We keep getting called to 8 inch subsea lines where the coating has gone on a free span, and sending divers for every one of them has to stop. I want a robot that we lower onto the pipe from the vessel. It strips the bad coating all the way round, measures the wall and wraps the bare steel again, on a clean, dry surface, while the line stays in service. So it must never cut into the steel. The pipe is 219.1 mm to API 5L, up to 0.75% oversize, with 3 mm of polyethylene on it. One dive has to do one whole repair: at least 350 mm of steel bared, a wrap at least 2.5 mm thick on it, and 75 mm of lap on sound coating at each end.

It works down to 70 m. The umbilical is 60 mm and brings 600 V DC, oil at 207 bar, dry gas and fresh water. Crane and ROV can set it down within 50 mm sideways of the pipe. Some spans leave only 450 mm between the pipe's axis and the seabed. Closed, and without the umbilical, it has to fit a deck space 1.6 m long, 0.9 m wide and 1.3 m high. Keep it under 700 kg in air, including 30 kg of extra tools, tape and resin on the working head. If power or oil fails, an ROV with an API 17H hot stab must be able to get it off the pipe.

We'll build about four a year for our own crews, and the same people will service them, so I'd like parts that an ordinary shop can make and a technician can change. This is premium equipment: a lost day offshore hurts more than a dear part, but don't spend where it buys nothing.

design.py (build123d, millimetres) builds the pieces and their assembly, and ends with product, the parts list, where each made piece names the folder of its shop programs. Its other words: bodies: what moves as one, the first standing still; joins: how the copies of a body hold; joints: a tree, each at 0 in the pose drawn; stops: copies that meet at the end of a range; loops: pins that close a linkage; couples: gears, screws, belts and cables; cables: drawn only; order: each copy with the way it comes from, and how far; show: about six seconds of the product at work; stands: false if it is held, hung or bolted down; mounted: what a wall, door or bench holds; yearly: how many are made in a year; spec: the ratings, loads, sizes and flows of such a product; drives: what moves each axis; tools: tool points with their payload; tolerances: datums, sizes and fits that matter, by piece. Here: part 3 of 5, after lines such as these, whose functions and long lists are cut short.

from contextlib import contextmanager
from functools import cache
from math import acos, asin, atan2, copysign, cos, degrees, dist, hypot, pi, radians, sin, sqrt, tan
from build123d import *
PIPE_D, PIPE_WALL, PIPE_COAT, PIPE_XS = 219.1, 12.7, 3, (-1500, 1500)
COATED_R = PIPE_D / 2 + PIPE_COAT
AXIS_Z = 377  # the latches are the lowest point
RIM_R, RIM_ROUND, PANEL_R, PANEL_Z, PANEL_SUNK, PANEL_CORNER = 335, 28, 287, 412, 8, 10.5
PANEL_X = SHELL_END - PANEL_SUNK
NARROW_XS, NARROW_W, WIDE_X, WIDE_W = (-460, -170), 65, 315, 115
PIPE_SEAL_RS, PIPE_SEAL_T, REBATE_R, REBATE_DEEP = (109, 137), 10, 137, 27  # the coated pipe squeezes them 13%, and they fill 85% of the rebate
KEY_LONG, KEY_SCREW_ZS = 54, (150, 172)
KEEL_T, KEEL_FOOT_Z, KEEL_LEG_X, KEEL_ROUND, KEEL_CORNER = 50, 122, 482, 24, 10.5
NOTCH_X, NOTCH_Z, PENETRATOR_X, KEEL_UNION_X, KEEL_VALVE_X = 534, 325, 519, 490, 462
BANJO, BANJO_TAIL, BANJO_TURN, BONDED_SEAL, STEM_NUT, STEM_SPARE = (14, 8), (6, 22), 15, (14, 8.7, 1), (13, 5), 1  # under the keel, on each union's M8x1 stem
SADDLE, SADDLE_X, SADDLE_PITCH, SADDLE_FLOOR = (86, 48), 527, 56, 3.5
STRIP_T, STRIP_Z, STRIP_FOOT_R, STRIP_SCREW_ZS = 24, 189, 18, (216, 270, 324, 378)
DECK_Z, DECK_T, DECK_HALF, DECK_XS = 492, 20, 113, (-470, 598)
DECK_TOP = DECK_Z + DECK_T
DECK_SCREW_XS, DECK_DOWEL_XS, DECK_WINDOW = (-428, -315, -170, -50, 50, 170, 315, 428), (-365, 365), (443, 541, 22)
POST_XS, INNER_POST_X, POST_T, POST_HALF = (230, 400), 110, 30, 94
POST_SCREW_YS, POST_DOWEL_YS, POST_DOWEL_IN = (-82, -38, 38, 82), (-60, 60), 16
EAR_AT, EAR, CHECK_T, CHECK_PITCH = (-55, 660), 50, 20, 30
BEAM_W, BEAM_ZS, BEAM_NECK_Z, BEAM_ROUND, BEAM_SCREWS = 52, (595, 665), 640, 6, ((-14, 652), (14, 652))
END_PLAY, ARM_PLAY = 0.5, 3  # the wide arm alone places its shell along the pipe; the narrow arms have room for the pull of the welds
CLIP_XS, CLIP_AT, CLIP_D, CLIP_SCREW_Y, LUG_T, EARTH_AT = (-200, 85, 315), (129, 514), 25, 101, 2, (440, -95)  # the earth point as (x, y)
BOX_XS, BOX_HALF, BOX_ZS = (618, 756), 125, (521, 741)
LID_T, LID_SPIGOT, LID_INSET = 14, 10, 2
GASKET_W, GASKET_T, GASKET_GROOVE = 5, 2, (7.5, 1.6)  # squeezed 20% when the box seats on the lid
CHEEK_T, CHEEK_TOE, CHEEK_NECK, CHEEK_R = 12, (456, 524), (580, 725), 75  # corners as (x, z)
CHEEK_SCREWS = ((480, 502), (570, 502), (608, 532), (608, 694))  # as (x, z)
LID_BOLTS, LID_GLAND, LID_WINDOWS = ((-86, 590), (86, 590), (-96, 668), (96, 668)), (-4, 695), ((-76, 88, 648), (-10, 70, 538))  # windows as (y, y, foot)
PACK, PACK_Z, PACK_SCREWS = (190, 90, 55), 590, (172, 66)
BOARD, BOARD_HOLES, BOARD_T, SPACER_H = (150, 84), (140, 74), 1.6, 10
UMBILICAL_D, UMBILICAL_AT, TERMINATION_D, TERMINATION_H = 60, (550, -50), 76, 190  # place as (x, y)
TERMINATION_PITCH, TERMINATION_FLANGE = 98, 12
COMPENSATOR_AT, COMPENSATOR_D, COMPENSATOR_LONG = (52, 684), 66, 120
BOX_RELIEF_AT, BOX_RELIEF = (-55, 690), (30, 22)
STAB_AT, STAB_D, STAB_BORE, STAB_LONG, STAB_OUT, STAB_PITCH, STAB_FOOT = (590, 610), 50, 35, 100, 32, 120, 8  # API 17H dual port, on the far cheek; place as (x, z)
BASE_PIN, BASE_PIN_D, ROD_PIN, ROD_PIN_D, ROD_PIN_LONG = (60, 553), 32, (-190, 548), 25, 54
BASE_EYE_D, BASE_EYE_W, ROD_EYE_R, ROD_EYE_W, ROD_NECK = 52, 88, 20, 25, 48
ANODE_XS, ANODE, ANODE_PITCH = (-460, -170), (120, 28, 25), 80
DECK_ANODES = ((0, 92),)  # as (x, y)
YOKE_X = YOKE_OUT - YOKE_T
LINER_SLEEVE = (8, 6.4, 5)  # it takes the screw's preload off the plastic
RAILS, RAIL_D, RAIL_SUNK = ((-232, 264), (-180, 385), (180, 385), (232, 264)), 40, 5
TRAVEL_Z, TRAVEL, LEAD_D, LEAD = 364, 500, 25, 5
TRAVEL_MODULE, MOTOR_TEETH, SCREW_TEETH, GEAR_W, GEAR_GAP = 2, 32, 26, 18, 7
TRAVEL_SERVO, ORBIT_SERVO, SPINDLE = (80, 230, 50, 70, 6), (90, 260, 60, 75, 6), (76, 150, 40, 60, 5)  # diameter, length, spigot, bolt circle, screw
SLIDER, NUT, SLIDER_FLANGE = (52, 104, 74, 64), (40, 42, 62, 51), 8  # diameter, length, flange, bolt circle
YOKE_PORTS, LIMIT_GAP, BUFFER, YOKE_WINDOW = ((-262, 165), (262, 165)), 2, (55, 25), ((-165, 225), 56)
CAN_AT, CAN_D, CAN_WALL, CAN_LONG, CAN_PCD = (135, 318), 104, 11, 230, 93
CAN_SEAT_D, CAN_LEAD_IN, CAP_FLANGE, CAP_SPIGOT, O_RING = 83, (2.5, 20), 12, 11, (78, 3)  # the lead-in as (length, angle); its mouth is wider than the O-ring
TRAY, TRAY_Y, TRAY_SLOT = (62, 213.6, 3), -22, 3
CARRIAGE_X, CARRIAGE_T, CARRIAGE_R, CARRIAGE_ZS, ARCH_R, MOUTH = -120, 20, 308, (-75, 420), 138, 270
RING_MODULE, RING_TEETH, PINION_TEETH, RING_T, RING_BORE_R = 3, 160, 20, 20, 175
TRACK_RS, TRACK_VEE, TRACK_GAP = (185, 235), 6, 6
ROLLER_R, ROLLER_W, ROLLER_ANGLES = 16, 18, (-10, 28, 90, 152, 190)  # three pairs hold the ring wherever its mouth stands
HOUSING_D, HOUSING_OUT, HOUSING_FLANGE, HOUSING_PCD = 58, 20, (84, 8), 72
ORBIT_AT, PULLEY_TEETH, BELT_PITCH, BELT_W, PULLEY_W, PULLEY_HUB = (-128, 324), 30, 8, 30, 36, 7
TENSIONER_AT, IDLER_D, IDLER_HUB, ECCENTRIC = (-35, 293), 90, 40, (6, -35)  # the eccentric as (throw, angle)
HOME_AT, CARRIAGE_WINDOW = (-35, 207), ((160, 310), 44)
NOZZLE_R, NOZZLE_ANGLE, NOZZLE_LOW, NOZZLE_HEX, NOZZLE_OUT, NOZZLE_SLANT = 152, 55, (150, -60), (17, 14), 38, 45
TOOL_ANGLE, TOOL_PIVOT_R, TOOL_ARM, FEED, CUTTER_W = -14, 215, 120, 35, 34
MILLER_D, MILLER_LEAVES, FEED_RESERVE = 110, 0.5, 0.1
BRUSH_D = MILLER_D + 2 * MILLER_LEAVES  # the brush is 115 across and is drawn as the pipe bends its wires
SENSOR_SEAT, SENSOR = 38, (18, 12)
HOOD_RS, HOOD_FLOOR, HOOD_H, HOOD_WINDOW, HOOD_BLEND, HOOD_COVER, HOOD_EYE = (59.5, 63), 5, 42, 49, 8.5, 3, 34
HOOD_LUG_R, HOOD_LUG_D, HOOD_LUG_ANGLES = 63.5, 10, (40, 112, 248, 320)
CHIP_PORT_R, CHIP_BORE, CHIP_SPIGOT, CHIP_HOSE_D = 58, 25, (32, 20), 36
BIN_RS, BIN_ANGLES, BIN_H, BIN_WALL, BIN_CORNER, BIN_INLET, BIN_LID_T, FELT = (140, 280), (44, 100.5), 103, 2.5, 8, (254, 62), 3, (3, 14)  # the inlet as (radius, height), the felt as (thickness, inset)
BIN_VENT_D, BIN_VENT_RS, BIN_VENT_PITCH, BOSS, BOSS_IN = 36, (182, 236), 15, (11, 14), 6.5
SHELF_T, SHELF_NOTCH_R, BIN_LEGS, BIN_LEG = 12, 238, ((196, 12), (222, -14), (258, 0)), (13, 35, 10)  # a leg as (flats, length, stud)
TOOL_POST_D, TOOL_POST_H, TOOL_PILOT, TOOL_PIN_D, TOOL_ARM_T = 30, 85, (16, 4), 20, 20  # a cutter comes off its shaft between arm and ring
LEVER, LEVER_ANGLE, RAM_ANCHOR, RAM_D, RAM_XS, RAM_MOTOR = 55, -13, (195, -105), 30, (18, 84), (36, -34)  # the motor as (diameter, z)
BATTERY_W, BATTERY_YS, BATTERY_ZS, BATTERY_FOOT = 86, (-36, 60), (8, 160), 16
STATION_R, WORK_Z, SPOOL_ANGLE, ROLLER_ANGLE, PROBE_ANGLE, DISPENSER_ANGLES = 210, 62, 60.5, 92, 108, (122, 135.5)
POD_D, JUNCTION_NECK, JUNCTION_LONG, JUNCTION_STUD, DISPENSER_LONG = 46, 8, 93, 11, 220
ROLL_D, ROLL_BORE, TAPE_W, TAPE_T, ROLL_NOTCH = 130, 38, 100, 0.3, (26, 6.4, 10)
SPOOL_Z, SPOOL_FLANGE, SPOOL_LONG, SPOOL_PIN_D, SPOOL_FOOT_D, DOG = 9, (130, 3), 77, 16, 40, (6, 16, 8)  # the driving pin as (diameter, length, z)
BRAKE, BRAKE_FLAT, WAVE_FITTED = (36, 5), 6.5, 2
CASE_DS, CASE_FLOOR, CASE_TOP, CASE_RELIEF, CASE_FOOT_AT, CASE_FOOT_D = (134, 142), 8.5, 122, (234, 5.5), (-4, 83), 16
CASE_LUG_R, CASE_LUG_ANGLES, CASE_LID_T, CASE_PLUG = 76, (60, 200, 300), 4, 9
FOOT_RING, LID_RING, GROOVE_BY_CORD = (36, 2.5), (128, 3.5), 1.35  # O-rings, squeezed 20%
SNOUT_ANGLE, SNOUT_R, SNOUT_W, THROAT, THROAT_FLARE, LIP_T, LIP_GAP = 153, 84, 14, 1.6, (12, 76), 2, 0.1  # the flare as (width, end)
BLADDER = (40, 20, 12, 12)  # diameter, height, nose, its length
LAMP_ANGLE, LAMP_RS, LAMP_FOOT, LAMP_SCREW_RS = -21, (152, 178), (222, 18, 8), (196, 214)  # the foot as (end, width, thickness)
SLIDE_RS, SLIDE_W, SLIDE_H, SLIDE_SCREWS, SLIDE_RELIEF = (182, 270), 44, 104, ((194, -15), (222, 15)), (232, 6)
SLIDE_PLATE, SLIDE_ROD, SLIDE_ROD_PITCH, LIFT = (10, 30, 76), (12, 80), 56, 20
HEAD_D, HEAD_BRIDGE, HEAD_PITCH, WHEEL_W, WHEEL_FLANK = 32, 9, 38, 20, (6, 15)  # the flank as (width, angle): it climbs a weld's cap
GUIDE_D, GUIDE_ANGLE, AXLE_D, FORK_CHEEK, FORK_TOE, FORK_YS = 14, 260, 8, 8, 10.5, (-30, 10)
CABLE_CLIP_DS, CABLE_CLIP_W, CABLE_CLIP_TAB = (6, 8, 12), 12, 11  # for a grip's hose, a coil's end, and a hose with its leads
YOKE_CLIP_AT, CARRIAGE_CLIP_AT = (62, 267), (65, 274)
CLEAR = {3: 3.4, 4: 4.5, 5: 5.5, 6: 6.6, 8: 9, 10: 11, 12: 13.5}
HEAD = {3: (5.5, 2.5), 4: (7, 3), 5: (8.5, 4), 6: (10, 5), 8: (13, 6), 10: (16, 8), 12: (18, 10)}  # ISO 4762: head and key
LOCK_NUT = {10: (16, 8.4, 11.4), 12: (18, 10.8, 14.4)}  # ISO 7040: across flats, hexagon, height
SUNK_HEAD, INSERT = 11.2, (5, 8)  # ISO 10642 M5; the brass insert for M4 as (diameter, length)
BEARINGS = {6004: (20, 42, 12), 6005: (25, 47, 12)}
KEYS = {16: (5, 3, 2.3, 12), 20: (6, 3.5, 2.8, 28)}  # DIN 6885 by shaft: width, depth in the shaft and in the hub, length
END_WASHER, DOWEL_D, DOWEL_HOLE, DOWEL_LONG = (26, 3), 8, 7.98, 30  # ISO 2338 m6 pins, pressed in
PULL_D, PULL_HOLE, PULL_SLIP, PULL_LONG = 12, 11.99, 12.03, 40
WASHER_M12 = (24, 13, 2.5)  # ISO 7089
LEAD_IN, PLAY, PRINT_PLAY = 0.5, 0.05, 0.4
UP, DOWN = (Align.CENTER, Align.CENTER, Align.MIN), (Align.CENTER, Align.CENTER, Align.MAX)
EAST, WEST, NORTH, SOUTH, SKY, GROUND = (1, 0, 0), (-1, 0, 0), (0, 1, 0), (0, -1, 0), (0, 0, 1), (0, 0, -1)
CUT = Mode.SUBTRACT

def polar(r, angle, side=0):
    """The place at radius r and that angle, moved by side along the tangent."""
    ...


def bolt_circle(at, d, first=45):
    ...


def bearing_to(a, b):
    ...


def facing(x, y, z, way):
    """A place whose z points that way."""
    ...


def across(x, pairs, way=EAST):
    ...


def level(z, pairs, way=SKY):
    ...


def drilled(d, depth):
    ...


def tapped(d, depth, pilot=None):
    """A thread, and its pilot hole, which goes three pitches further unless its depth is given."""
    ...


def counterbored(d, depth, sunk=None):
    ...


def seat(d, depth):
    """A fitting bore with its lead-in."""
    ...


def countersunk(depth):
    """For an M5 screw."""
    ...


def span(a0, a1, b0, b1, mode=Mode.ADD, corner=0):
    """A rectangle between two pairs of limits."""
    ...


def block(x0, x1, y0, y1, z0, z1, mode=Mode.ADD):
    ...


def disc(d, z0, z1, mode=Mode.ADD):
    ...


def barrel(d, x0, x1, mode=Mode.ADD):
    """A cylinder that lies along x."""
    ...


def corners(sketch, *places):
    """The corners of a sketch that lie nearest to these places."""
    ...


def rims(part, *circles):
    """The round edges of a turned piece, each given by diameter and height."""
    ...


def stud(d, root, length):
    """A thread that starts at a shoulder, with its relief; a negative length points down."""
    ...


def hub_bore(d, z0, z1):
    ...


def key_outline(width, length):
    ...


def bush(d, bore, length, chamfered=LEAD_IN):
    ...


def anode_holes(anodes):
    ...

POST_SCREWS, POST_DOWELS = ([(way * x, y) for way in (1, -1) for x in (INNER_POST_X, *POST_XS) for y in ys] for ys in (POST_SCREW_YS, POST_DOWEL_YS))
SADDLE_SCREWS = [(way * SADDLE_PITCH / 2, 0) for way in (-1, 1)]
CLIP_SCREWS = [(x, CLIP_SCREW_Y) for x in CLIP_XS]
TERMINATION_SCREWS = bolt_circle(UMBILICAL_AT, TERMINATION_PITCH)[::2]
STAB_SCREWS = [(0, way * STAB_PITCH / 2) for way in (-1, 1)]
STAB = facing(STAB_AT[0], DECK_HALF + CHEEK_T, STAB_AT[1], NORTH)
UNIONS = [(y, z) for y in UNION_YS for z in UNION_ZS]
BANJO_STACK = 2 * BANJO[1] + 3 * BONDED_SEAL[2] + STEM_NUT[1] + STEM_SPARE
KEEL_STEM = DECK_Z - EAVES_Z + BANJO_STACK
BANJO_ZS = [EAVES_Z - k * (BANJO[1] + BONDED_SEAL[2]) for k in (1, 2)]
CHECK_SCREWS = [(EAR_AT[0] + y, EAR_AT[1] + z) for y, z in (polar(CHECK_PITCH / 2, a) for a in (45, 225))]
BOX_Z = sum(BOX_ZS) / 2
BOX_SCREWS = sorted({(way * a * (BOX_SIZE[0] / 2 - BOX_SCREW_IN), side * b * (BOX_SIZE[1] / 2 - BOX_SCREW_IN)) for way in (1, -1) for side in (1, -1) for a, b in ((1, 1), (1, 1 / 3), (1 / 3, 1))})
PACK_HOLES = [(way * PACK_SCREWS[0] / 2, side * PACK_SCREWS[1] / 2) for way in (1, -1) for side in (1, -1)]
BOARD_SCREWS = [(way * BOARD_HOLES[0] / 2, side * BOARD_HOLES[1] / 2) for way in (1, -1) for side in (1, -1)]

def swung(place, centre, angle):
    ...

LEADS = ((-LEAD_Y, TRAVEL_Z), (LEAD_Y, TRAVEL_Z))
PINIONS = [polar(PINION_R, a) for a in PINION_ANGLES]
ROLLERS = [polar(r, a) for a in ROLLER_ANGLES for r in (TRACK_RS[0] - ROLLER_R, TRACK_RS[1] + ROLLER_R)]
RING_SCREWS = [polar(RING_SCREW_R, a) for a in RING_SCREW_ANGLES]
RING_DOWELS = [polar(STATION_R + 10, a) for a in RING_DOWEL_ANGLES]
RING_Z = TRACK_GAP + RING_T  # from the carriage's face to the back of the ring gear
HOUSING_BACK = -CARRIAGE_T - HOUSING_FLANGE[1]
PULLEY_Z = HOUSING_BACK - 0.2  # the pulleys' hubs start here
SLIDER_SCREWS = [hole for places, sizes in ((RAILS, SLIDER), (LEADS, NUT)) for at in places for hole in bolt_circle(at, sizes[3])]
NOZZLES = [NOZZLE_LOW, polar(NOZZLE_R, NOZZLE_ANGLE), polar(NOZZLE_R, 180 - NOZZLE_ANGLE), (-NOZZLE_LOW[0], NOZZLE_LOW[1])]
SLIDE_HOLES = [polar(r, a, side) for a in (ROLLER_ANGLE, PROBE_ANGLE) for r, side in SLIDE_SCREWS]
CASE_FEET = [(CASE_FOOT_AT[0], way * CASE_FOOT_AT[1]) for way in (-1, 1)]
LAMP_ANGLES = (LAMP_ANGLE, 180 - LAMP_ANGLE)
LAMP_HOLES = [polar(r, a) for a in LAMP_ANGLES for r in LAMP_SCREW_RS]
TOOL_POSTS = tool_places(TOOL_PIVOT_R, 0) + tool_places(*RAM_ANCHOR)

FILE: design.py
# ---------------------------------------------------------------- tools on the ring


def arm_angle(r):
    """Which way a tool's arm points when its spindle stands at radius r."""
    return 180 - degrees(acos((TOOL_PIVOT_R**2 + TOOL_ARM**2 - r**2) / (2 * TOOL_PIVOT_R * TOOL_ARM)))


CUTTING_R = (PIPE_D + MILLER_D) / 2 + MILLER_LEAVES  # the miller takes all but a film of the coat, and the brush takes that
ARM_LIFTED = arm_angle(CUTTING_R + FEED)
FEED_ANGLE = arm_angle(CUTTING_R) - ARM_LIFTED
SPINDLE_AT, LEVER_AT = polar(TOOL_ARM, ARM_LIFTED), polar(LEVER, LEVER_ANGLE)
RAM_PIN = (TOOL_PIVOT_R + LEVER_AT[0], LEVER_AT[1])
RAM_SHUT = dist(RAM_ANCHOR, RAM_PIN)
RAM_STROKE = dist(RAM_ANCHOR, swung(RAM_PIN, (TOOL_PIVOT_R, 0), FEED_ANGLE)) - RAM_SHUT
TOOL_BUSH_D, TOOL_POST_TOP = TOOL_PIN_D + 3, TOOL_POST_H + TOOL_ARM_T + 0.3
TOOL_JOURNAL_D = TOOL_PIN_D - 2 * PLAY  # room for the bush to close in its seat and to swell in water
CUTTER_SHOULDER = TOOL_ARM_T + 6
SENSOR_ANGLE = bearing_to(polar(TOOL_ARM, ARM_LIFTED + FEED_ANGLE), (-TOOL_PIVOT_R, 0)) - FEED_ANGLE  # at full feed the sensor and the hood's sole look at the pipe's axis
SENSOR_AT = Pos(*SPINDLE_AT) * Rot(0, 0, SENSOR_ANGLE) * facing(SENSOR_SEAT, 0, 0, EAST)
POST_PITCH = dist(*TOOL_POSTS[::2])
SPOOL_TOP = SPOOL_Z + SPOOL_LONG
JOURNAL_TOP = SPOOL_TOP + BRAKE[1] - 1.5  # the nut presses on the spool, not on the shaft
HEAD_R = PIPE_D / 2 + LIFT + HEAD_D / 2  # the axle of the lifted roller or probe
HEAD_BACK = SLIDE_RS[0] - SLIDE_PLATE[0]
HEAD_SCREWS = [(0, WORK_Z + way * HEAD_PITCH / 2) for way in (-1, 1)]
SLIDE_RODS = [(0, WORK_Z + way * SLIDE_ROD_PITCH / 2) for way in (-1, 1)]
NIP = polar((HEAD_D + GUIDE_D) / 2 + TAPE_T, GUIDE_ANGLE)
AXLES, AXLE_LONG = ((HEAD_R, 0), (HEAD_R + NIP[0], NIP[1])), TAPE_W + 2
HOOD_SCREWS = [polar(HOOD_LUG_R, a) for a in HOOD_LUG_ANGLES]
CASE_SCREWS = [polar(CASE_LUG_R, a) for a in CASE_LUG_ANGLES]
TAPE_ZS = (WORK_Z - TAPE_W / 2, WORK_Z + TAPE_W / 2)
SHELF_TOP = SLIDE_H + SHELF_T
BIN_Z, BIN_MIDDLE = SHELF_TOP + BIN_LEG[1], sum(BIN_ANGLES) / 2
BIN_FEET = [polar(r, ROLLER_ANGLE, side) for r, side in BIN_LEGS]
BIN_SCREWS = [polar(r, a, side) for r in (BIN_RS[0] + BOSS_IN, BIN_RS[1] - BOSS_IN) for a, side in ((BIN_ANGLES[0], BOSS_IN), (BIN_MIDDLE, 0), (BIN_ANGLES[1], -BOSS_IN))]
BIN_INLETS = [Rot(0, 0, a) * facing(BIN_INLET[0], 0, BIN_INLET[1], way) for a, way in zip(BIN_ANGLES, (SOUTH, NORTH))]


def lobe(r, end, end_r):
    """Two circles, one at the origin, with the straight sides between them."""
    way, spread = bearing_to((0, 0), end), degrees(acos((r - end_r) / hypot(*end)))
    Circle(r)
    with Locations(end):
        Circle(end_r)
    far = [(end[0] + x, end[1] + y) for x, y in (polar(end_r, way - spread), polar(end_r, way + spread))]
    Polygon(polar(r, way - spread), *far, polar(r, way + spread), align=None)


def make_tool_arm():
    with BuildPart() as part:
        with BuildSketch() as outline:
            lobe(20, SPINDLE_AT, SPINDLE[0] / 2 + 2)
            lobe(20, LEVER_AT, 11)
            fillet(corners(outline, polar(20, (ARM_LIFTED + LEVER_ANGLE) / 2)), PANEL_CORNER)
        extrude(amount=TOOL_ARM_T / 2, both=True)
        with Locations(SENSOR_AT):
            Box(2 * SENSOR[0], TOOL_ARM_T, SENSOR[1], align=UP, mode=CUT)
            tapped(12, 9)
        for way in (-1, 1):  # it is turned over for the brush
            for at, d in (((0, 0), TOOL_BUSH_D), (SPINDLE_AT, SPINDLE[2])):
                with Locations(facing(*at, way * TOOL_ARM_T / 2, (0, 0, way))):
                    seat(d, TOOL_ARM_T)
        for places, d in (([LEVER_AT], DOWEL_HOLE), (bolt_circle(SPINDLE_AT, SPINDLE[3], SENSOR_ANGLE + 45), CLEAR[5])):
            with Locations(*level(TOOL_ARM_T / 2, places)):
                drilled(d, TOOL_ARM_T)
    return part.part


def hood_outline(sole):
    """x looks at the pipe, whose hollow has this radius."""
    with BuildSketch() as outline:
        Circle(HOOD_RS[1])
        with Locations((-CHIP_PORT_R, 0)):
            Circle(CHIP_SPIGOT[0] / 2 + 0.5)
        with Locations(*HOOD_SCREWS):
            Circle(HOOD_LUG_D / 2)
        fillet([v for v in outline.vertices() if abs(hypot(v.X, v.Y) - HOOD_RS[1]) < 0.01 and abs(v.Y) > 1], HOOD_BLEND)
        with Locations((CUTTING_R, 0)):
            Circle(sole, mode=CUT)
    return outline.sketch


def make_hood():
    """Its floor lies on the arm, and the floor's hollow edge is the sole that rides on the coat."""
    with BuildPart() as hood:
        extrude(hood_outline(COATED_R + PLAY), HOOD_H, dir=SKY)
        disc(2 * HOOD_RS[0], HOOD_FLOOR, HOOD_H, CUT)
        block(0, HOOD_RS[1], -HOOD_WINDOW / 2, HOOD_WINDOW / 2, HOOD_FLOOR, HOOD_H, CUT)
        disc(SPINDLE[2] - 2 * PLAY, -4, 0)
        disc(27, -4, HOOD_FLOOR, CUT)
        with Locations((-CHIP_PORT_R, 0)):
            disc(CHIP_SPIGOT[0], -CHIP_SPIGOT[1], 0)
            disc(CHIP_BORE + 1, HOOD_FLOOR, HOOD_H, CUT)
            disc(CHIP_BORE, -CHIP_SPIGOT[1], HOOD_FLOOR, CUT)
        with Locations(*level(HOOD_FLOOR, bolt_circle((0, 0), SPINDLE[3]))):
            countersunk(HOOD_FLOOR)
        with Locations(*level(HOOD_H, HOOD_SCREWS)):
            tapped(4, 9)
    return hood.part


def make_hood_cover():
    """The tool draws gas in by its eye."""
    with BuildPart() as cover:
        with BuildSketch():
            add(hood_outline(COATED_R + 0.5))
            Circle(HOOD_EYE / 2, mode=CUT)
            with Locations(*HOOD_SCREWS):
                Circle(CLEAR[4] / 2, mode=CUT)
        extrude(amount=HOOD_COVER)
    return cover.part


def make_ring_shelf():
    """It lies on both lifts, and carries the junction and the chip bin."""
    with BuildPart() as shelf:
        with BuildSketch():
            for a in (ROLLER_ANGLE, PROBE_ANGLE):
                with Locations(polar(sum(SLIDE_RS) / 2, a)):
                    RectangleRounded(SLIDE_RS[1] - SLIDE_RS[0], SLIDE_W, 3, rotation=a)
            Polygon(polar(SLIDE_RS[0], ROLLER_ANGLE), polar(SHELF_NOTCH_R, ROLLER_ANGLE), polar(SHELF_NOTCH_R, PROBE_ANGLE), polar(SLIDE_RS[0], PROBE_ANGLE), align=None)
        extrude(amount=SHELF_T)
        for places, d in ((SLIDE_HOLES, CLEAR[6]), (BIN_FEET, 6), ([polar(STATION_R, PROBE_ANGLE)], 12)):
            with Locations(*level(SHELF_T, places)):
                drilled(d, SHELF_T)
    return shelf.part


def bin_outline(inset=0):
    with BuildSketch() as outline:
        Circle(BIN_RS[1])
        Circle(BIN_RS[0], mode=CUT)
        Polygon((0, 0), *[polar(2 * BIN_RS[1], a) for a in BIN_ANGLES], align=None, mode=Mode.INTERSECT)
        if inset:
            offset(amount=-inset, kind=Kind.INTERSECTION)
        fillet(outline.vertices(), max(BIN_CORNER - inset, 3))
    return outline.sketch


def insert_bosses(places, top):
    with Locations(*level(top, places)):
        disc(BOSS[0], -BOSS[1], 0)
        drilled(INSERT[0], INSERT[1] + 2)


def make_chip_bin():
    floor = LINER_SLEEVE[2]
    with BuildPart() as chips:
        extrude(bin_outline(), BIN_H, dir=SKY)
        extrude(Pos(0, 0, floor) * bin_outline(BIN_WALL), BIN_H, dir=SKY, mode=CUT)
        insert_bosses(BIN_SCREWS, BIN_H)
        with Locations(*BIN_INLETS):
            disc(CHIP_SPIGOT[0], 0, CHIP_SPIGOT[1])
            disc(CHIP_BORE, -BIN_WALL, CHIP_SPIGOT[1], CUT)
        with Locations(*level(floor, BIN_FEET)):
            drilled(LINER_SLEEVE[0] + PRINT_PLAY, floor)
    return chips.part


def make_bin_lid():
    with BuildPart() as lid:
        with BuildSketch():
            add(bin_outline())
            with Locations(*[polar(r, BIN_MIDDLE + k * BIN_VENT_PITCH) for r in BIN_VENT_RS for k in (-1, 0, 1)]):
                Circle(BIN_VENT_D / 2, mode=CUT)
            with Locations(*BIN_SCREWS):
                Circle(CLEAR[4] / 2, mode=CUT)
        extrude(amount=BIN_LID_T)
    return lid.part


def make_filter_felt():
    with BuildPart() as felt:
        extrude(bin_outline(FELT[1]), FELT[0], dir=SKY)
    return felt.part


def make_bin_leg():
    flats, length, tail = BIN_LEG
    with BuildPart() as leg:
        with BuildSketch():
            RegularPolygon(flats / 2, 6, major_radius=False)
        extrude(amount=length)
        disc(6, -tail, 0)
        disc(6, length - 15, length, CUT)
    return leg.part


def make_tool_post():
    with BuildPart() as part:
        disc(TOOL_POST_D, 0, TOOL_POST_H)
        disc(TOOL_JOURNAL_D, TOOL_POST_H, TOOL_POST_TOP)
        disc(TOOL_PILOT[0] - PLAY, -TOOL_PILOT[1], 0)
        chamfer(rims(part, (TOOL_JOURNAL_D, TOOL_POST_TOP), (TOOL_POST_D, 0), (TOOL_PILOT[0] - PLAY, -TOOL_PILOT[1])), LEAD_IN)
        disc(CLEAR[10], -TOOL_PILOT[1], TOOL_POST_TOP, CUT)
    return part.part


def make_depth_sensor():
    with BuildPart() as sensor:
        disc(SENSOR[0], 0, SENSOR[1])
        chamfer(rims(sensor, SENSOR), 1)
        disc(12, -6, 0)
    return sensor.part


def make_feed_ram():
    with BuildPart() as ram:
        disc(32, -TOOL_ARM_T / 2, TOOL_ARM_T / 2)
        barrel(TOOL_ARM_T - 2, 12, RAM_XS[0])
        barrel(RAM_D, *RAM_XS)
        block(RAM_XS[0], RAM_XS[0] + 14, -12, 12, RAM_MOTOR[1], 0)  # gear case
        with Locations((0, 0, RAM_MOTOR[1])):
            barrel(RAM_MOTOR[0], *RAM_XS)
        barrel(16, 26, 36 + RAM_STROKE + FEED_RESERVE, CUT)
        barrel(10.1, 36, RAM_XS[1], CUT)
        disc(TOOL_PIN_D, -TOOL_ARM_T / 2, TOOL_ARM_T / 2, CUT)
    return ram.part


def make_feed_rod():
    with BuildPart() as rod:
        barrel(15.9, 26, 36)
        barrel(10, 36, RAM_SHUT - 33)
        with Locations((RAM_SHUT, 0, 0)):
            block(-33, 9, -8, 8, -16, 16)
            block(-29, 9, -8, 8, -TOOL_ARM_T / 2 - 0.5, TOOL_ARM_T / 2 + 0.5, CUT)
            disc(DOWEL_D + 0.1, -16, 16, CUT)
    return rod.part

def make_miller():
    with BuildPart() as cutter:
        with BuildSketch():
            Polygon(*[polar(r, 30 * k + a) for k in range(12) for r, a in ((MILLER_D / 2, 0), (MILLER_D / 2 - 3, 12), (MILLER_D / 2 - 12, 29))], align=None)
        extrude(amount=CUTTER_W)
        hub_bore(16, 0, CUTTER_W)
    return cutter.part


def make_brush():
    with BuildPart() as brush:
        disc(BRUSH_D / 2, 0, CUTTER_W)
        disc(BRUSH_D, 2, CUTTER_W - 2)
        fillet(rims(brush, (BRUSH_D, 2), (BRUSH_D, CUTTER_W - 2)), 4)
        hub_bore(16, 0, CUTTER_W)
    return brush.part


def make_battery():
    """Its two feet stand on the posts of one tool, tie them together, and keep arm and ram on."""
    feet = [(way * POST_PITCH / 2, 0) for way in (-1, 1)]
    with BuildPart() as battery:
        with BuildSketch(Plane.XY.offset(BATTERY_ZS[0])):
            span(-BATTERY_W / 2, BATTERY_W / 2, *BATTERY_YS, corner=12)
        extrude(amount=BATTERY_ZS[1] - BATTERY_ZS[0])
        block(-POST_PITCH / 2, POST_PITCH / 2, -TOOL_POST_D / 3, TOOL_POST_D / 3, BATTERY_ZS[0], BATTERY_FOOT)
        with Locations(*feet):
            disc(TOOL_POST_D, 0, BATTERY_FOOT)
            disc(CLEAR[10], 0, BATTERY_FOOT, CUT)
    return battery.part


def ring_groove(ring, d, z):
    """The groove for an O-ring in a plug of that diameter."""
    half = round(GROOVE_BY_CORD * ring[1] / 2, 1)
    disc(d, z - half, z + half, CUT)
    disc(ring[0] + 0.4, z - half, z + half)


def make_spool_shaft():
    with BuildPart() as shaft:
        stud(12, 0, -18)
        disc(SPOOL_FOOT_D, 0, SPOOL_Z)
        ring_groove(FOOT_RING, SPOOL_FOOT_D, CASE_FLOOR / 2)
        disc(SPOOL_PIN_D - 0.2, SPOOL_Z, JOURNAL_TOP)
        stud(12, JOURNAL_TOP, 22)
        chamfer(rims(shaft, (12, -18), (12, JOURNAL_TOP + 22)), 1.2)
        block(BRAKE_FLAT, SPOOL_PIN_D, -SPOOL_PIN_D, SPOOL_PIN_D, SPOOL_TOP - 1, JOURNAL_TOP, CUT)  # keeps the brake washer from turning
        with Locations(facing(0, SPOOL_PIN_D / 2, SPOOL_TOP / 2, NORTH)):
            drilled(5, SPOOL_PIN_D)  # for a tommy bar
    return shaft.part


def make_spool():
    with BuildPart() as spool:
        disc(SPOOL_FLANGE[0], 0, SPOOL_FLANGE[1])
        disc(ROLL_BORE - 0.2, SPOOL_FLANGE[1], SPOOL_LONG)
        chamfer(rims(spool, (ROLL_BORE - 0.2, SPOOL_LONG)), 1)
        disc(SPOOL_PIN_D, 0, SPOOL_LONG, CUT)
        with Locations(facing(ROLL_BORE / 2, 0, DOG[2], EAST)):
            drilled(DOG[0] - 0.02, ROLL_BORE / 2)
    return spool.part


def make_tape_roll():
    with BuildPart() as roll:
        add(bush(ROLL_D, ROLL_BORE, TAPE_W, 0))
        block(0, ROLL_NOTCH[0], -ROLL_NOTCH[1] / 2, ROLL_NOTCH[1] / 2, 0, ROLL_NOTCH[2], CUT)  # in its core, for the spool's pin
    return roll.part


def make_brake_washer():
    """It rubs on the spool's end, inside the roll's core."""
    with BuildPart() as washer:
        with BuildSketch():
            Circle(BRAKE[0] / 2)
            Circle(SPOOL_PIN_D / 2 + 0.1, mode=CUT)
            span(BRAKE_FLAT + 0.2, SPOOL_PIN_D, -SPOOL_PIN_D / 2, SPOOL_PIN_D / 2)
        extrude(amount=BRAKE[1])
    return washer.part


def make_cassette():
    inner, outer = CASE_DS
    with BuildPart() as case:
        disc(outer, 0, CASE_TOP)
        with BuildSketch():
            SlotCenterPoint((CASE_FOOT_AT[0], 0), CASE_FOOT_AT, CASE_FOOT_D)
            with Locations(*CASE_FEET):
                Circle((LINER_SLEEVE[0] + PRINT_PLAY) / 2, mode=CUT)
        extrude(amount=LINER_SLEEVE[2])
        insert_bosses(CASE_SCREWS, CASE_TOP)
        with Locations(Rot(0, 0, SNOUT_ANGLE)):
            block(0, SNOUT_R, -SNOUT_W / 2, SNOUT_W / 2, TAPE_ZS[0] - 5, TAPE_ZS[1] + 5)
        disc(inner, CASE_FLOOR, CASE_TOP, CUT)
        with Locations((0, 0, CASE_TOP)):
            Cone(inner / 2, inner / 2 + 1, 2.5, align=DOWN, mode=CUT)
        with BuildSketch(Plane.XY.offset(TAPE_ZS[0] - 1)):
            side = [(inner / 2 - 1, THROAT_FLARE[0] / 2), (THROAT_FLARE[1], THROAT / 2), (SNOUT_R, THROAT / 2)]
            Polygon(*[polar(r, SNOUT_ANGLE, -y) for r, y in side], *[polar(r, SNOUT_ANGLE, y) for r, y in reversed(side)], align=None)
        extrude(amount=TAPE_W + 2, mode=CUT)
        with BuildSketch():  # the pinions pass under it
            Circle(outer)
            with Locations((-STATION_R, 0)):
                Circle(CASE_RELIEF[0], mode=CUT)
        extrude(amount=CASE_RELIEF[1], mode=CUT)
        disc(SPOOL_FOOT_D + PRINT_PLAY, 0, CASE_FLOOR, CUT)
        Cone(SPOOL_FOOT_D / 2 + 1, SPOOL_FOOT_D / 2, 2, align=UP, mode=CUT)
    return case.part


def make_cassette_lid():
    """Its plug keeps the roll on the spool."""
    with BuildPart() as lid:
        disc(CASE_DS[0] - PRINT_PLAY, -CASE_PLUG, 0)
        ring_groove(LID_RING, CASE_DS[0], -CASE_PLUG / 2 - 0.5)
        with BuildSketch():
            Circle(CASE_DS[1] / 2)
            with Locations(*CASE_SCREWS):
                Circle(BOSS[0] / 2)
                Circle(CLEAR[4] / 2, mode=CUT)
        extrude(amount=CASE_LID_T)
        disc(BLADDER[2] + 0.2, -CASE_PLUG, CASE_LID_T, CUT)
    return lid.part


def make_tape_lip():
    """A pair of them pinches the tape where it leaves the cassette."""
    with BuildPart() as lip:
        Box((SNOUT_W - LIP_GAP) / 2, TAPE_W + 10, LIP_T, align=UP)
    return lip.part


def make_curing_lamp():
    (end, width, thick), half = LAMP_FOOT, (LAMP_RS[1] - LAMP_RS[0]) / 2
    with BuildPart() as lamp:
        block(*LAMP_RS, -half, half, thick, TAPE_ZS[1] - 1)
        block(LAMP_RS[0], end, -width / 2, width / 2, 0, thick)
        block(LAMP_RS[0], LAMP_RS[0] + 1, 3 - half, half - 3, TAPE_ZS[0], TAPE_ZS[1] - 4, CUT)  # its window
        with Locations(*[(r, 0, thick) for r in LAMP_SCREW_RS]):
            drilled(CLEAR[6], thick)
    return lamp.part


def make_lift_slide():
    with BuildPart() as slide:
        block(*SLIDE_RS, -SLIDE_W / 2, SLIDE_W / 2, 0, SLIDE_H)
        block(SLIDE_RELIEF[0], SLIDE_RS[1], -SLIDE_W / 2, SLIDE_W / 2, 0, SLIDE_RELIEF[1], CUT)  # the pinions pass under it
        with Locations(*across(SLIDE_RS[0], SLIDE_RODS, WEST)):
            drilled(SLIDE_ROD[0] + PLAY, SLIDE_ROD[1] + 2)
        with Locations(*level(SLIDE_H, SLIDE_SCREWS)):
            drilled(CLEAR[6], SLIDE_H)
    return slide.part


def make_lift_plate():
    _, width, length = SLIDE_PLATE
    with BuildPart() as plate:
        block(HEAD_BACK, SLIDE_RS[0], -width / 2, width / 2, WORK_Z - length / 2, WORK_Z + length / 2)
        with Locations(*across(SLIDE_RS[0], SLIDE_RODS)):
            disc(SLIDE_ROD[0], 0, SLIDE_ROD[1])
        with Locations(*across(HEAD_BACK, HEAD_SCREWS, WEST)):
            drilled(5, SLIDE_PLATE[0])
    return plate.part


def fork(ys, gap, cheek, length):
    """A bridge that is screwed to a lift's plate, with a cheek on each side of the gap."""
    with BuildPart() as part:
        block(HEAD_BACK - HEAD_BRIDGE, HEAD_BACK, *ys, WORK_Z - length / 2, WORK_Z + length / 2)
        for way in (-1, 1):
            block(HEAD_R - FORK_TOE, HEAD_BACK, *ys, WORK_Z + way * gap / 2, WORK_Z + way * (gap / 2 + cheek))
        with Locations(*across(HEAD_BACK - HEAD_BRIDGE, HEAD_SCREWS, WEST)):
            counterbored(5, HEAD_BRIDGE)
    return part.part


def make_roller_fork():
    with BuildPart() as part:
        add(fork(FORK_YS, AXLE_LONG, FORK_CHEEK, AXLE_LONG + 2 * FORK_CHEEK))
        with Locations(*level(WORK_Z + AXLE_LONG / 2 + FORK_CHEEK, AXLES)):
            drilled(CLEAR[5], AXLE_LONG + 2 * FORK_CHEEK)
    return part.part


def make_roller_axle():
    with BuildPart() as axle:
        disc(AXLE_D, -AXLE_LONG / 2, AXLE_LONG / 2)
        with Locations((0, 0, AXLE_LONG / 2), facing(0, 0, -AXLE_LONG / 2, GROUND)):
            drilled(5, 11)
    return axle.part


def roller(d):
    with BuildPart() as part:
        disc(d, -TAPE_W / 2, TAPE_W / 2)
        disc(AXLE_D + PLAY, -TAPE_W / 2, TAPE_W / 2, CUT)
    return part.part


def make_probe():
    with BuildPart() as probe:
        add(fork((-AXLE_D, AXLE_D), WHEEL_W + 1, 3, HEAD_PITCH + 16))
        with Locations((HEAD_R, 0, WORK_Z)):
            disc(AXLE_D, -WHEEL_W / 2 - 1, WHEEL_W / 2 + 1)
    return probe.part


def make_probe_wheel():
    width, angle = WHEEL_FLANK
    side = [(AXLE_D / 2 + PLAY, WHEEL_W / 2), (HEAD_D / 2 - width * tan(radians(angle)), WHEEL_W / 2), (HEAD_D / 2, WHEEL_W / 2 - width)]
    with BuildPart() as wheel:
        with BuildSketch(Plane.XZ):
            Polygon(*[(r, -z) for r, z in side], *reversed(side), align=None)
        revolve(axis=Axis.Z)
    return wheel.part


def pod(length, neck=12, tail=18):
    """A round unit that stands on a neck, on an M12 stud."""
    with BuildPart() as unit:
        disc(12, -tail, 0)
        disc(24, 0, neck)
        disc(POD_D, neck, length)
        chamfer(rims(unit, (POD_D, neck), (POD_D, length)), 2)
    return unit.part


def make_dispenser():
    with BuildPart() as dispenser:
        add(pod(DISPENSER_LONG))
        with Locations((0, 0, WORK_Z)):
            barrel(9, PIPE_D / 2 + 22 - STATION_R, 0)  # static mixer
    return dispenser.part


def make_junction():
    with BuildPart() as junction:
        add(pod(JUNCTION_LONG, JUNCTION_NECK, JUNCTION_STUD))
        with Locations((0, 0, JUNCTION_LONG)):
            drilled(20, 23)
    return junction.part


# ---------------------------------------------------------------- standard parts


@cache
def cap_screw(d, length):
    with BuildPart() as screw:
        disc(HEAD[d][0], 0, d)
        chamfer(rims(screw, (HEAD[d][0], d)), d / 10)
        disc(d, -length, 0)
        with BuildSketch(Plane.XY.offset(d)):
            RegularPolygon(HEAD[d][1] / 2, 6, major_radius=False)
        extrude(amount=-0.55 * d, mode=CUT)
    return screw.part


@cache
def sunk_screw(length):
    """ISO 10642 M5; its length counts the head."""
    with BuildPart() as screw:
        disc(5, -length, 0)
        Cone(2.5, SUNK_HEAD / 2, SUNK_HEAD / 2 - 2.5, align=DOWN)
        with BuildSketch():
            RegularPolygon(1.5, 6, major_radius=False)
        extrude(amount=-2.2, mode=CUT)
    return screw.part


def set_screw(d, length):
    with BuildPart() as screw:
        disc(d, -length, 0)
        with BuildSketch():
            RegularPolygon(d / 4, 6, major_radius=False)
        extrude(amount=-d / 2, mode=CUT)
    return screw.part


def make_insert():
    with BuildPart() as insert:
        disc(INSERT[0], -INSERT[1], 0)
        drilled(4, INSERT[1])
    return insert.part


def make_pull_dowel():
    with BuildPart() as dowel:
        add(bush(PULL_D + 0.01, 0, PULL_LONG, 1))
        with Locations((0, 0, PULL_LONG)):
            drilled(6, 12)
    return dowel.part


def lock_nut(d):
    flats, hexagon, height = LOCK_NUT[d]
    with BuildPart() as nut:
        with BuildSketch():
            RegularPolygon(flats / 2, 6, major_radius=False)
        extrude(amount=hexagon)
        disc(flats - 1, 0, height)
        disc(d, 0, height, CUT)
    return nut.part


def bearing_ring(number, outer):
    bore, outside, width = BEARINGS[number]
    return bush(outside, bore + 7.6, width, 0.3) if outer else bush(bore + 7, bore, width, 0)


def parallel_key(d):
    """As it lies in a shaft along z."""
    width, depth, _, length = KEYS[d]
    with BuildPart() as key:
        extrude(Plane.YZ.offset(d / 2 - depth) * key_outline(width, length), width)
    return key.part


def o_ring(bore, cord):
    with BuildPart() as ring:
        Torus((bore + cord) / 2, cord / 2)
    return ring.part


# ---------------------------------------------------------------- fitting: where each copy stands, what carries it, and in what order it goes in

PLACES, BODIES, JOINS, STEPS = {}, {"frame": []}, [], [[]]
HERE = Location()
SIDES = {"near": HERE, "far": Rot(0, 0, 180)}
OVER = Rot(180, 0, 0)


def heading(at, way=SKY):
    return [round(v, 4) + 0 for v in (at * Pos(way)).position - at.position]


def spot(at):
    """A place or a point about the pipe's axis, as the product's frame has it."""
    x, y, z = at.position if isinstance(at, Location) else at
    return [round(x, 2), round(y, 2), round(z + AXIS_Z, 2)]


def fit(name, body, places, travel=0, way=SKY, frame=HERE, together=False, **joins):
    """Puts copies of a piece on a body. Each comes in from that way of its own; together, it goes in with the piece before it."""
    known, copies = PLACES.setdefault(name, []), []
    for at in places if isinstance(places, list) else [places]:
        known.append(Pos(0, 0, AXIS_Z) * frame * at)
        copies.append(f"{name}-{len(known)}")
        step = {"from": heading(frame * at, way), "travel": travel} if travel else {}
        if together or len(copies) > 1 and STEPS[-1][-1].get("from") == step.get("from"):
            STEPS[-1][-1]["put"].append(copies[-1])
        else:
            STEPS[-1].append({"put": [copies[-1]], **step})
        JOINS.extend([copies[-1], other, kind] for kind, others in joins.items() for other in ([others] if isinstance(others, str) else others))
    BODIES.setdefault(body, []).extend(copies)
    return copies[0] if len(copies) == 1 else copies


def screw(d, length, body, places, frame=HERE):
    return fit(f"Screw M{d}x{length}", body, places, length + 5, frame=frame)


def dowel(body, places, into, frame=HERE, travel=PULL_LONG + 5):
    """Each place is the middle of a dowel; the thread looks along its z."""
    return fit("Pull dowel", body, [at * Pos(0, 0, -PULL_LONG / 2) for at in places], travel, frame=frame, press=into)


@contextmanager
def aside(name, way=None, travel=0):
    """What is fitted within is built aside, and then goes in as one."""
    STEPS.append([])
    yield
    steps = STEPS.pop()
    STEPS[-1] += [{"group": name, "steps": steps}, {"put": [f"@{name}"], **({"from": list(way), "travel": travel} if travel else {})}]


def round_by(travel, move):
    """The last step's pieces go in over that travel, after they were brought up along this way."""
    step = STEPS[-1][-1]
    step["path"] = [[v * travel for v in step.pop("from")], list(move)]
    del step["travel"]


def placed(name, piece):
    return [at * piece for at in PLACES[name]]


def set_screw_out(d):
    """How far the outer end of a set screw stands from the axis of the pin that it holds."""
    return (d - PLAY) / 2 + 12


def fit_bearing(number, body, shaft, at, way):
    fit(f"Bearing {number} outer ring", body, at, 40, way)
    fit(f"Bearing {number} inner ring", shaft, at, together=True)


def fit_end_screw(body, at):
    fit("End washer", body, at, 10)
    fit("Hub screw with thread lock", body, at * Pos(0, 0, END_WASHER[1]), 21)


def fit_clips(d, body, places):
    fit(f"Cable clip {d}", body, places, 30)
    fit("Clip screw with thread lock", body, [at * Pos(0, 0, LUG_T) for at in places], 30)


def fit_hub(name, body, at, d, width, **clamped):
    """A wheel on a seat that starts at this place, with its washer and screw; it is keyed unless it clamps the shaft."""
    if not clamped:
        fit(f"Key {KEYS[d][0]}x{KEYS[d][3]}", body, at * Pos(0, 0, (width - 0.5) / 2), 8, EAST)
    fit(name, body, at, width + 5, **clamped)
    fit_end_screw(body, at * Pos(0, 0, width))


# Keel and top frame
def banjo_place(z, way):
    return Pos(KEEL_UNION_X, 0, z) * Rot(0, 0, way * (90 - BANJO_TURN))


def fit_frame():
    keel = fit("Keel", "frame", HERE)
    for turn in SIDES.values():
        fit("Saddle", "frame", turn * Pos(SADDLE_X, 0, 0), 20, GROUND)
        screw(5, 12, "frame", level(KEEL_FOOT_Z - SADDLE_FLOOR, SADDLE_SCREWS, GROUND), turn * Pos(SADDLE_X, 0, 0))
        inner = fit("Key seal", "frame", turn * facing(PANEL_X, 0, 0, EAST), 20, glue=keel)
        fit("Key seal", "frame", turn * facing(PANEL_X + PIPE_SEAL_T, 0, 0, EAST), 20, glue=inner)
        fit("Collar key", "frame", turn * facing(PANEL_X, 0, 0, EAST), 40)
        screw(8, 60, "frame", across(PANEL_X + KEY_LONG - 9, [(0, z) for z in KEY_SCREW_ZS]), turn)
        fit("Seam strip", "frame", turn, 60, EAST)
        screw(6, 30, "frame", across(PANEL_X + STRIP_T - 6, [(0, z) for z in STRIP_SCREW_ZS]), turn)
    with aside("deck", SKY, 80):
        fit("Deck", "frame", HERE)
        for name, xs in (("Inner post", [INNER_POST_X]), ("Pivot post", POST_XS)):
            for at in [turn * Pos(x, 0, 0) for turn in SIDES.values() for x in xs]:
                dowel("frame", level(DECK_TOP + POST_DOWEL_IN - PULL_LONG / 2, [(0, y) for y in POST_DOWEL_YS], GROUND), fit(name, "frame", at, 40), at)
        fit("Washer M12", "frame", level(DECK_Z, POST_SCREWS, GROUND), 10)
        screw(12, 45, "frame", level(DECK_Z - WASHER_M12[2], POST_SCREWS, GROUND))
    dowel("frame", [Pos(x, 0, DECK_Z) for x in DECK_DOWEL_XS], keel)
    screw(12, 30, "frame", [Pos(x, 0, DECK_TOP - 13) for x in DECK_SCREW_XS])
    for turn, (outer, inner) in zip(SIDES.values(), (("Penetrator", "Gas valve"), ("Wash valve", "Vent valve"))):
        for name, x, travel in ((outer, PENETRATOR_X, 45), ("Keel union", KEEL_UNION_X, KEEL_STEM + 25), (inner, KEEL_VALVE_X, 45)):
            fit(name, "frame", turn * Pos(x, 0, DECK_Z) * Rot(0, 0, 30), travel)
        for z, way in zip(BANJO_ZS, (-1, 1)):
            fit("Bonded seal", "frame", turn * Pos(KEEL_UNION_X, 0, z + BANJO[1]), BANJO_STACK + 3, GROUND)
            fit("Banjo", "frame", turn * banjo_place(z, way), BANJO_STACK + 3, GROUND)
        for name, z in (("Bonded seal", 0), ("Stem nut", STEM_NUT[1])):
            fit(name, "frame", turn * Pos(KEEL_UNION_X, 0, BANJO_ZS[1] - BONDED_SEAL[2] - z), 12, GROUND)
    fit("Umbilical termination", "frame", Pos(*UMBILICAL_AT, DECK_TOP), 40)
    screw(12, 30, "frame", level(DECK_TOP + TERMINATION_FLANGE, TERMINATION_SCREWS))
    fit("Anode", "frame", level(DECK_TOP, DECK_ANODES), 40)
    screw(8, 30, "frame", level(DECK_TOP + ANODE[2] - 10, anode_holes(DECK_ANODES)))
    fit("Hose clip", "frame", level(DECK_TOP, CLIP_SCREWS), 40)
    fit("Earth lug", "frame", level(DECK_TOP, [EARTH_AT]), 20)
    fit("Lug screw with thread lock", "frame", level(DECK_TOP + LUG_T, [*CLIP_SCREWS, EARTH_AT]), 21)
    for name, way in (("Near cheek", SOUTH), ("Far cheek", NORTH)):
        fit(name, "frame", HERE, 30, way)
        screw(6, 16, "frame", [facing(x, way[1] * (DECK_HALF + CHEEK_T - 7), z, way) for x, z in CHEEK_SCREWS[:2]])
    fit("Hot stab", "frame", STAB, 30)
    screw(8, 20, "frame", level(STAB_FOOT, STAB_SCREWS), STAB)
    fit("Beam", "frame", HERE, 180)
    screw(12, 80, "frame", [Pos(way * INNER_POST_X, 0, BEAM_ZS[1] - 13) for way in (-1, 1)])
    for turn in SIDES.values():
        screw(8, 45, "frame", across(POST_XS[0] + POST_T / 2, BEAM_SCREWS), turn)
        fit("Check valve block", "frame", turn * facing(POST_XS[1] + POST_T / 2, *EAR_AT, EAST) * Rot(0, 0, 45), 30)
        screw(6, 30, "frame", across(POST_XS[1] + POST_T / 2 + CHECK_T - 6, CHECK_SCREWS), turn)
        round_by(40, heading(turn, (0, -150, 0)))


CYLINDERS = [(side, turn, x) for side, turn in SIDES.items() for x in (NARROW_XS[1], WIDE_X)]


def fit_cylinders():
    for k, (side, turn, x) in enumerate(CYLINDERS, 1):
        at = turn * facing(x, *BASE_PIN, EAST) * Rot(0, 0, bearing_to(BASE_PIN, ROD_PIN))
        fit("Swing cylinder", f"swing barrel {k}", at, 200, EAST)
        fit("Swing rod", f"swing rod {k}", at, together=True)
        if x == WIDE_X:
            posts = POST_XS
            fit("Eye spacer", "frame", [facing(x + way * (BASE_EYE_W + END_PLAY) / 2, *BASE_PIN, (way, 0, 0)) for way in (-1, 1)], 80, NORTH, turn)
        else:
            posts = (-POST_XS[0], -INNER_POST_X)
        fit("Long base pin" if x == WIDE_X else "Short base pin", "frame", turn * facing(posts[0] - POST_T / 2, *BASE_PIN, EAST), posts[1] - posts[0] + POST_T + 2)
        fit("Set screw", "frame", [facing(px, BASE_PIN[0] + set_screw_out(BASE_PIN_D), BASE_PIN[1], NORTH) for px in posts], 20, frame=turn)


LID = facing(BOX_XS[0], 0, BOX_Z, EAST)
PACK_AT = facing(BOX_XS[0] + LID_T + LID_SPIGOT, 0, PACK_Z, EAST)
BOARD_AT = PACK_AT * Pos(0, 0, PACK[2] + SPACER_H)


def fit_box():
    with aside("box", EAST, COMPENSATOR_LONG + 30):  # it comes off whole by four screws in the cheeks, and is drained and opened on the bench
        fit("Box lid", "frame", LID)
        fit("Valve pack", "frame", PACK_AT, 30)
        screw(6, 60, "frame", level(PACK[2] - 10, PACK_HOLES), PACK_AT)
        fit("Board spacer", "frame", level(PACK[2], BOARD_SCREWS), 12, frame=PACK_AT)
        fit("Valve driver board", "frame", BOARD_AT, 20)
        screw(3, 6, "frame", level(BOARD_T, BOARD_SCREWS), BOARD_AT)
        fit("Box gasket", "frame", LID * Pos(0, 0, LID_T - GASKET_GROOVE[1]), 100)
        fit("Box", "frame", LID * Pos(0, 0, LID_T), 110)
        screw(6, 20, "frame", level(7, BOX_SCREWS, GROUND), LID)
        fit("Hose union", "frame", across(BOX_XS[0], UNIONS, WEST), 15)
        fit("Penetrator", "frame", facing(BOX_XS[0], *LID_GLAND, WEST), 30)
        fit("Compensator", "frame", facing(BOX_XS[0], *COMPENSATOR_AT, WEST), 30)
        fit("Box relief valve", "frame", facing(BOX_XS[0], *BOX_RELIEF_AT, WEST), 30)
        fit("Box plate", "frame", facing(DECK_XS[1], 0, 0, EAST), COMPENSATOR_LONG + 5, GROUND)
        screw(8, 35, "frame", across(DECK_XS[1], LID_BOLTS, WEST))
    screw(6, 16, "frame", [facing(x, way * (DECK_HALF + CHEEK_T - 7), z, (0, way, 0)) for way in (-1, 1) for x, z in CHEEK_SCREWS[2:]])


# Tool machine
CARRIAGE = facing(CARRIAGE_X, 0, 0, EAST)
RING = CARRIAGE * Pos(0, 0, RING_Z + RING_T)
ORBIT_MOTOR = CARRIAGE * Pos(*ORBIT_AT) * OVER
ARM_Z = TOOL_POST_H + TOOL_ARM_T / 2
TOOL_STATIONS = {"miller": RING * Rot(0, 0, TOOL_ANGLE) * Pos(0, 0, ARM_Z), "brush": RING * Rot(0, 0, 180 - TOOL_ANGLE) * Pos(0, 0, ARM_Z) * OVER}
SPINDLES = {tool: RING * Rot(0, 0, angle) * Pos(TOOL_PIVOT_R + SPINDLE_AT[0], way * SPINDLE_AT[1], TOOL_POST_H + TOOL_ARM_T) * Rot(0, 0, way * SENSOR_ANGLE) * OVER for tool, angle, way in (("miller", TOOL_ANGLE, 1), ("brush", 180 - TOOL_ANGLE, -1))}
RAMS = {tool: at * Pos(*RAM_ANCHOR) * Rot(0, 0, bearing_to(RAM_ANCHOR, RAM_PIN)) * (OVER if tool == "brush" else HERE) for tool, at in TOOL_STATIONS.items()}
BATTERIES = [RING * Pos((a[0] + b[0]) / 2, (a[1] + b[1]) / 2, TOOL_POST_TOP) * Rot(0, 0, bearing_to(a, b)) for a, b in (TOOL_POSTS[::2], TOOL_POSTS[::-2])]
LIFTS = {"roller": RING * Rot(0, 0, ROLLER_ANGLE), "probe": RING * Rot(0, 0, PROBE_ANGLE)}
WHEELS = {body: LIFTS[lift] * Pos(*at, WORK_Z) for body, lift, at in (("pressure roller", "roller", AXLES[0]), ("guide roller", "roller", AXLES[1]), ("probe wheel", "probe", AXLES[0]))}
SPOOL, *DISPENSERS = (RING * Rot(0, 0, angle) * Pos(STATION_R, 0, 0) for angle in (SPOOL_ANGLE, *DISPENSER_ANGLES))
JUNCTION, BIN = LIFTS["probe"] * Pos(STATION_R, 0, SHELF_TOP), RING * Pos(0, 0, BIN_Z)
HOODS = {tool: at * Pos(0, 0, TOOL_ARM_T) for tool, at in SPINDLES.items()}
YOKES = [turn * facing(YOKE_X, 0, 0, EAST) for turn in SIDES.values()]
YOKE_CLIP, CARRIAGE_CLIP = facing(YOKE_X, *YOKE_CLIP_AT, WEST), facing(CARRIAGE_X - CARRIAGE_T, *CARRIAGE_CLIP_AT, WEST) * Rot(0, 0, -90)
CANISTER = facing(YOKE_X - CAP_FLANGE, *CAN_AT, WEST)
CANISTER_ENDS = [CANISTER, CANISTER * Pos(0, 0, CAN_LONG) * Rot(0, 180, 0)]
TRAY_AT = CANISTER * Location(Plane((0, TRAY_Y - TRAY[2] / 2, 0), x_dir=WEST, z_dir=NORTH))
SCREW_PHASE = 180 / SCREW_TEETH
LEAD_SCREWS = [facing(0, *at, EAST) * Rot(0, 0, SCREW_PHASE) for at in LEADS]
LIMIT_LONG = YOKE_X + CARRIAGE_X - CARRIAGE_T - TRAVEL / 2 - LIMIT_GAP

def fit_carriage():
    fit("Carriage plate", "carriage", CARRIAGE)
    fit("Rail bearing", "carriage", level(-CARRIAGE_T, RAILS), SLIDER[1] + 5, GROUND, CARRIAGE)
    for k, (at, lead) in enumerate(zip(LEADS, LEAD_SCREWS), 1):
        fit("Lead nut", "carriage", CARRIAGE * Pos(*at, -CARRIAGE_T), YOKE_X + 200, GROUND)
        fit("Lead screw", f"lead screw {k}", lead, together=True)
    screw(5, 25, "carriage", level(-CARRIAGE_T - SLIDER_FLANGE, SLIDER_SCREWS, GROUND), CARRIAGE)
    for k, at in enumerate(PINIONS, 1):
        axis = CARRIAGE * Pos(*at)
        fit("Pinion housing", "carriage", axis, 50, GROUND)
        screw(5, 25, "carriage", level(HOUSING_BACK, bolt_circle((0, 0), HOUSING_PCD), GROUND), axis)
        fit_bearing(6005, "carriage", f"pinion {k}", axis * Pos(0, 0, HOUSING_BACK), GROUND)
        fit_bearing(6005, "carriage", f"pinion {k}", axis * Pos(0, 0, HOUSING_OUT - BEARINGS[6005][2]), SKY)
        pinion, pulley_seat = fit("Pinion", f"pinion {k}", axis, 110), (f"pinion {k}", axis * Pos(0, 0, PULLEY_Z) * OVER, 20, PULLEY_HUB + PULLEY_W)
        if k == 1:
            fit_hub("Pulley", *pulley_seat)
        else:  # its taper bush is drawn tight once the belt is on and both pinions are in mesh, which puts them in phase
            fit_hub("Clamping pulley", *pulley_seat, press=pinion)
    fit("Orbit servo", "carriage", ORBIT_MOTOR, 90, GROUND)
    fit("Orbit servo shaft", "orbit rotor", ORBIT_MOTOR, together=True)
    screw(6, 30, "carriage", level(CARRIAGE_T, bolt_circle((0, 0), ORBIT_SERVO[3], 0)), ORBIT_MOTOR)
    fit_hub("Pulley", "orbit rotor", ORBIT_MOTOR * Pos(0, 0, -PULLEY_Z), 20, PULLEY_HUB + PULLEY_W)
    fit("Home sensor", "carriage", CARRIAGE * facing(*HOME_AT, -CARRIAGE_T, GROUND), 30)
    fit("Wash nozzle", "carriage", [Pos(*at, -CARRIAGE_T) * Rot(0, 0, bearing_to(at, (0, 0))) for at in NOZZLES], CARRIAGE_T + NOZZLE_OUT + 5, GROUND, CARRIAGE)
    fit_clips(CABLE_CLIP_DS[1], "carriage", [CARRIAGE_CLIP])
    with aside("track", EAST, 320):
        fit("Track ring", "ring", CARRIAGE * Pos(0, 0, TRACK_GAP))
        for k, at in enumerate(ROLLERS):
            fit("V roller", "carriage", CARRIAGE * Pos(*at) * Rot(0, 0, ROLLER_ANGLES[k // 2]), 30, EAST if k % 2 else WEST)
    fit("Lock nut M10", "carriage", level(-CARRIAGE_T, ROLLERS, GROUND), 16, frame=CARRIAGE)
    fit("Belt tensioner", "carriage", CARRIAGE * Pos(*TENSIONER_AT), 40, GROUND)
    fit("Lock nut M10", "carriage", CARRIAGE * Pos(*TENSIONER_AT), 16)
    fit("Belt", "carriage", CARRIAGE * Pos(0, 0, PULLEY_Z - PULLEY_HUB - (PULLEY_W + BELT_W) / 2))
    STEPS[-1][-1]["in_place"] = "wound"  # an endless belt, laid round the pulleys and then over the slackened tensioner
    gear = fit("Ring gear", "ring", CARRIAGE * Pos(0, 0, RING_Z), 320)
    fit("Dowel pin", "ring", level(0, RING_DOWELS, GROUND), DOWEL_LONG + 5, GROUND, RING, press=gear)
    screw(8, 35, "ring", level(0, RING_SCREWS), RING)


def fit_tools():
    fit("Curing lamp", "ring", [Rot(0, 0, a) for a in LAMP_ANGLES], 30, frame=RING)
    screw(6, 20, "ring", level(LAMP_FOOT[2], LAMP_HOLES), RING)
    fit("Tool post", "ring", level(0, TOOL_POSTS), 30, frame=RING)
    for tool, station in TOOL_STATIONS.items():
        with aside(tool, EAST, 120):
            arm = fit("Tool arm", f"{tool} arm", station * Pos(TOOL_PIVOT_R, 0, 0))
            fit("Tool arm bush", f"{tool} arm", station * Pos(TOOL_PIVOT_R, 0, -TOOL_ARM_T / 2), 25, press=arm)
            if tool == "miller":
                fit("Depth sensor", "miller arm", station * Pos(TOOL_PIVOT_R, 0, 0) * SENSOR_AT, 15)
            fit("Spindle motor", f"{tool} arm", SPINDLES[tool], 70, GROUND)
            fit("Spindle shaft", tool, SPINDLES[tool], together=True)
            fit("Hood", f"{tool} arm", HOODS[tool], 70)
            fit("Sunk screw M5x35", f"{tool} arm", level(HOOD_FLOOR, bolt_circle((0, 0), SPINDLE[3])), 75, frame=HOODS[tool])
            fit_hub("Coating miller" if tool == "miller" else "Wire brush", tool, SPINDLES[tool] * Pos(0, 0, CUTTER_SHOULDER), 16, CUTTER_W)
            fit("Hood cover", f"{tool} arm", HOODS[tool] * Pos(0, 0, HOOD_H), 20)
            screw(4, 10, f"{tool} arm", level(HOOD_H + HOOD_COVER, HOOD_SCREWS), HOODS[tool])
            fit("Feed ram", f"{tool} ram", RAMS[tool], 40, WEST)
            fit("Feed rod", f"{tool} rod", RAMS[tool], together=True)
            fit("Dowel pin", f"{tool} arm", station * Pos(*RAM_PIN, -DOWEL_LONG / 2), DOWEL_LONG + 5, press=arm)
    fit("Battery", "ring", BATTERIES, 20)
    screw(10, 140, "ring", level(TOOL_POST_TOP + BATTERY_FOOT, TOOL_POSTS), RING)
    for tool, at in LIFTS.items():
        head = f"{tool} head"
        with aside(head, EAST, 130):
            fit("Lift slide", "ring", at)
            fit("Lift plate", head, at, together=True)
            fit("Roller fork" if tool == "roller" else "Thickness probe", head, at, 20, WEST)
            if tool == "probe":
                fit("Probe wheel", "probe wheel", WHEELS["probe wheel"], together=True)
            screw(5, 12, head, across(HEAD_BACK - HEAD_BRIDGE + 6, HEAD_SCREWS, WEST), at)
            for name in ("Pressure roller", "Guide roller") * (tool == "roller"):
                axle = WHEELS[name.lower()]
                fit(f"{name} axle", head, axle, 40, WEST)
                fit(name, name.lower(), axle, together=True)
                screw(5, 16, head, [facing(0, 0, way * (AXLE_LONG / 2 + FORK_CHEEK), (0, 0, way)) for way in (-1, 1)], axle)
    fit("Ring shelf", "ring", RING * Pos(0, 0, SLIDE_H), 40)
    screw(6, 130, "ring", level(SHELF_TOP, SLIDE_HOLES), RING)
    fit("Ring junction", "ring", JUNCTION, 25)
    fit("Camera", "ring", JUNCTION * Pos(0, 0, JUNCTION_LONG), 25)
    fit("Dispenser", "ring", DISPENSERS, 25)
    fit_cassette()
    fit_bin()
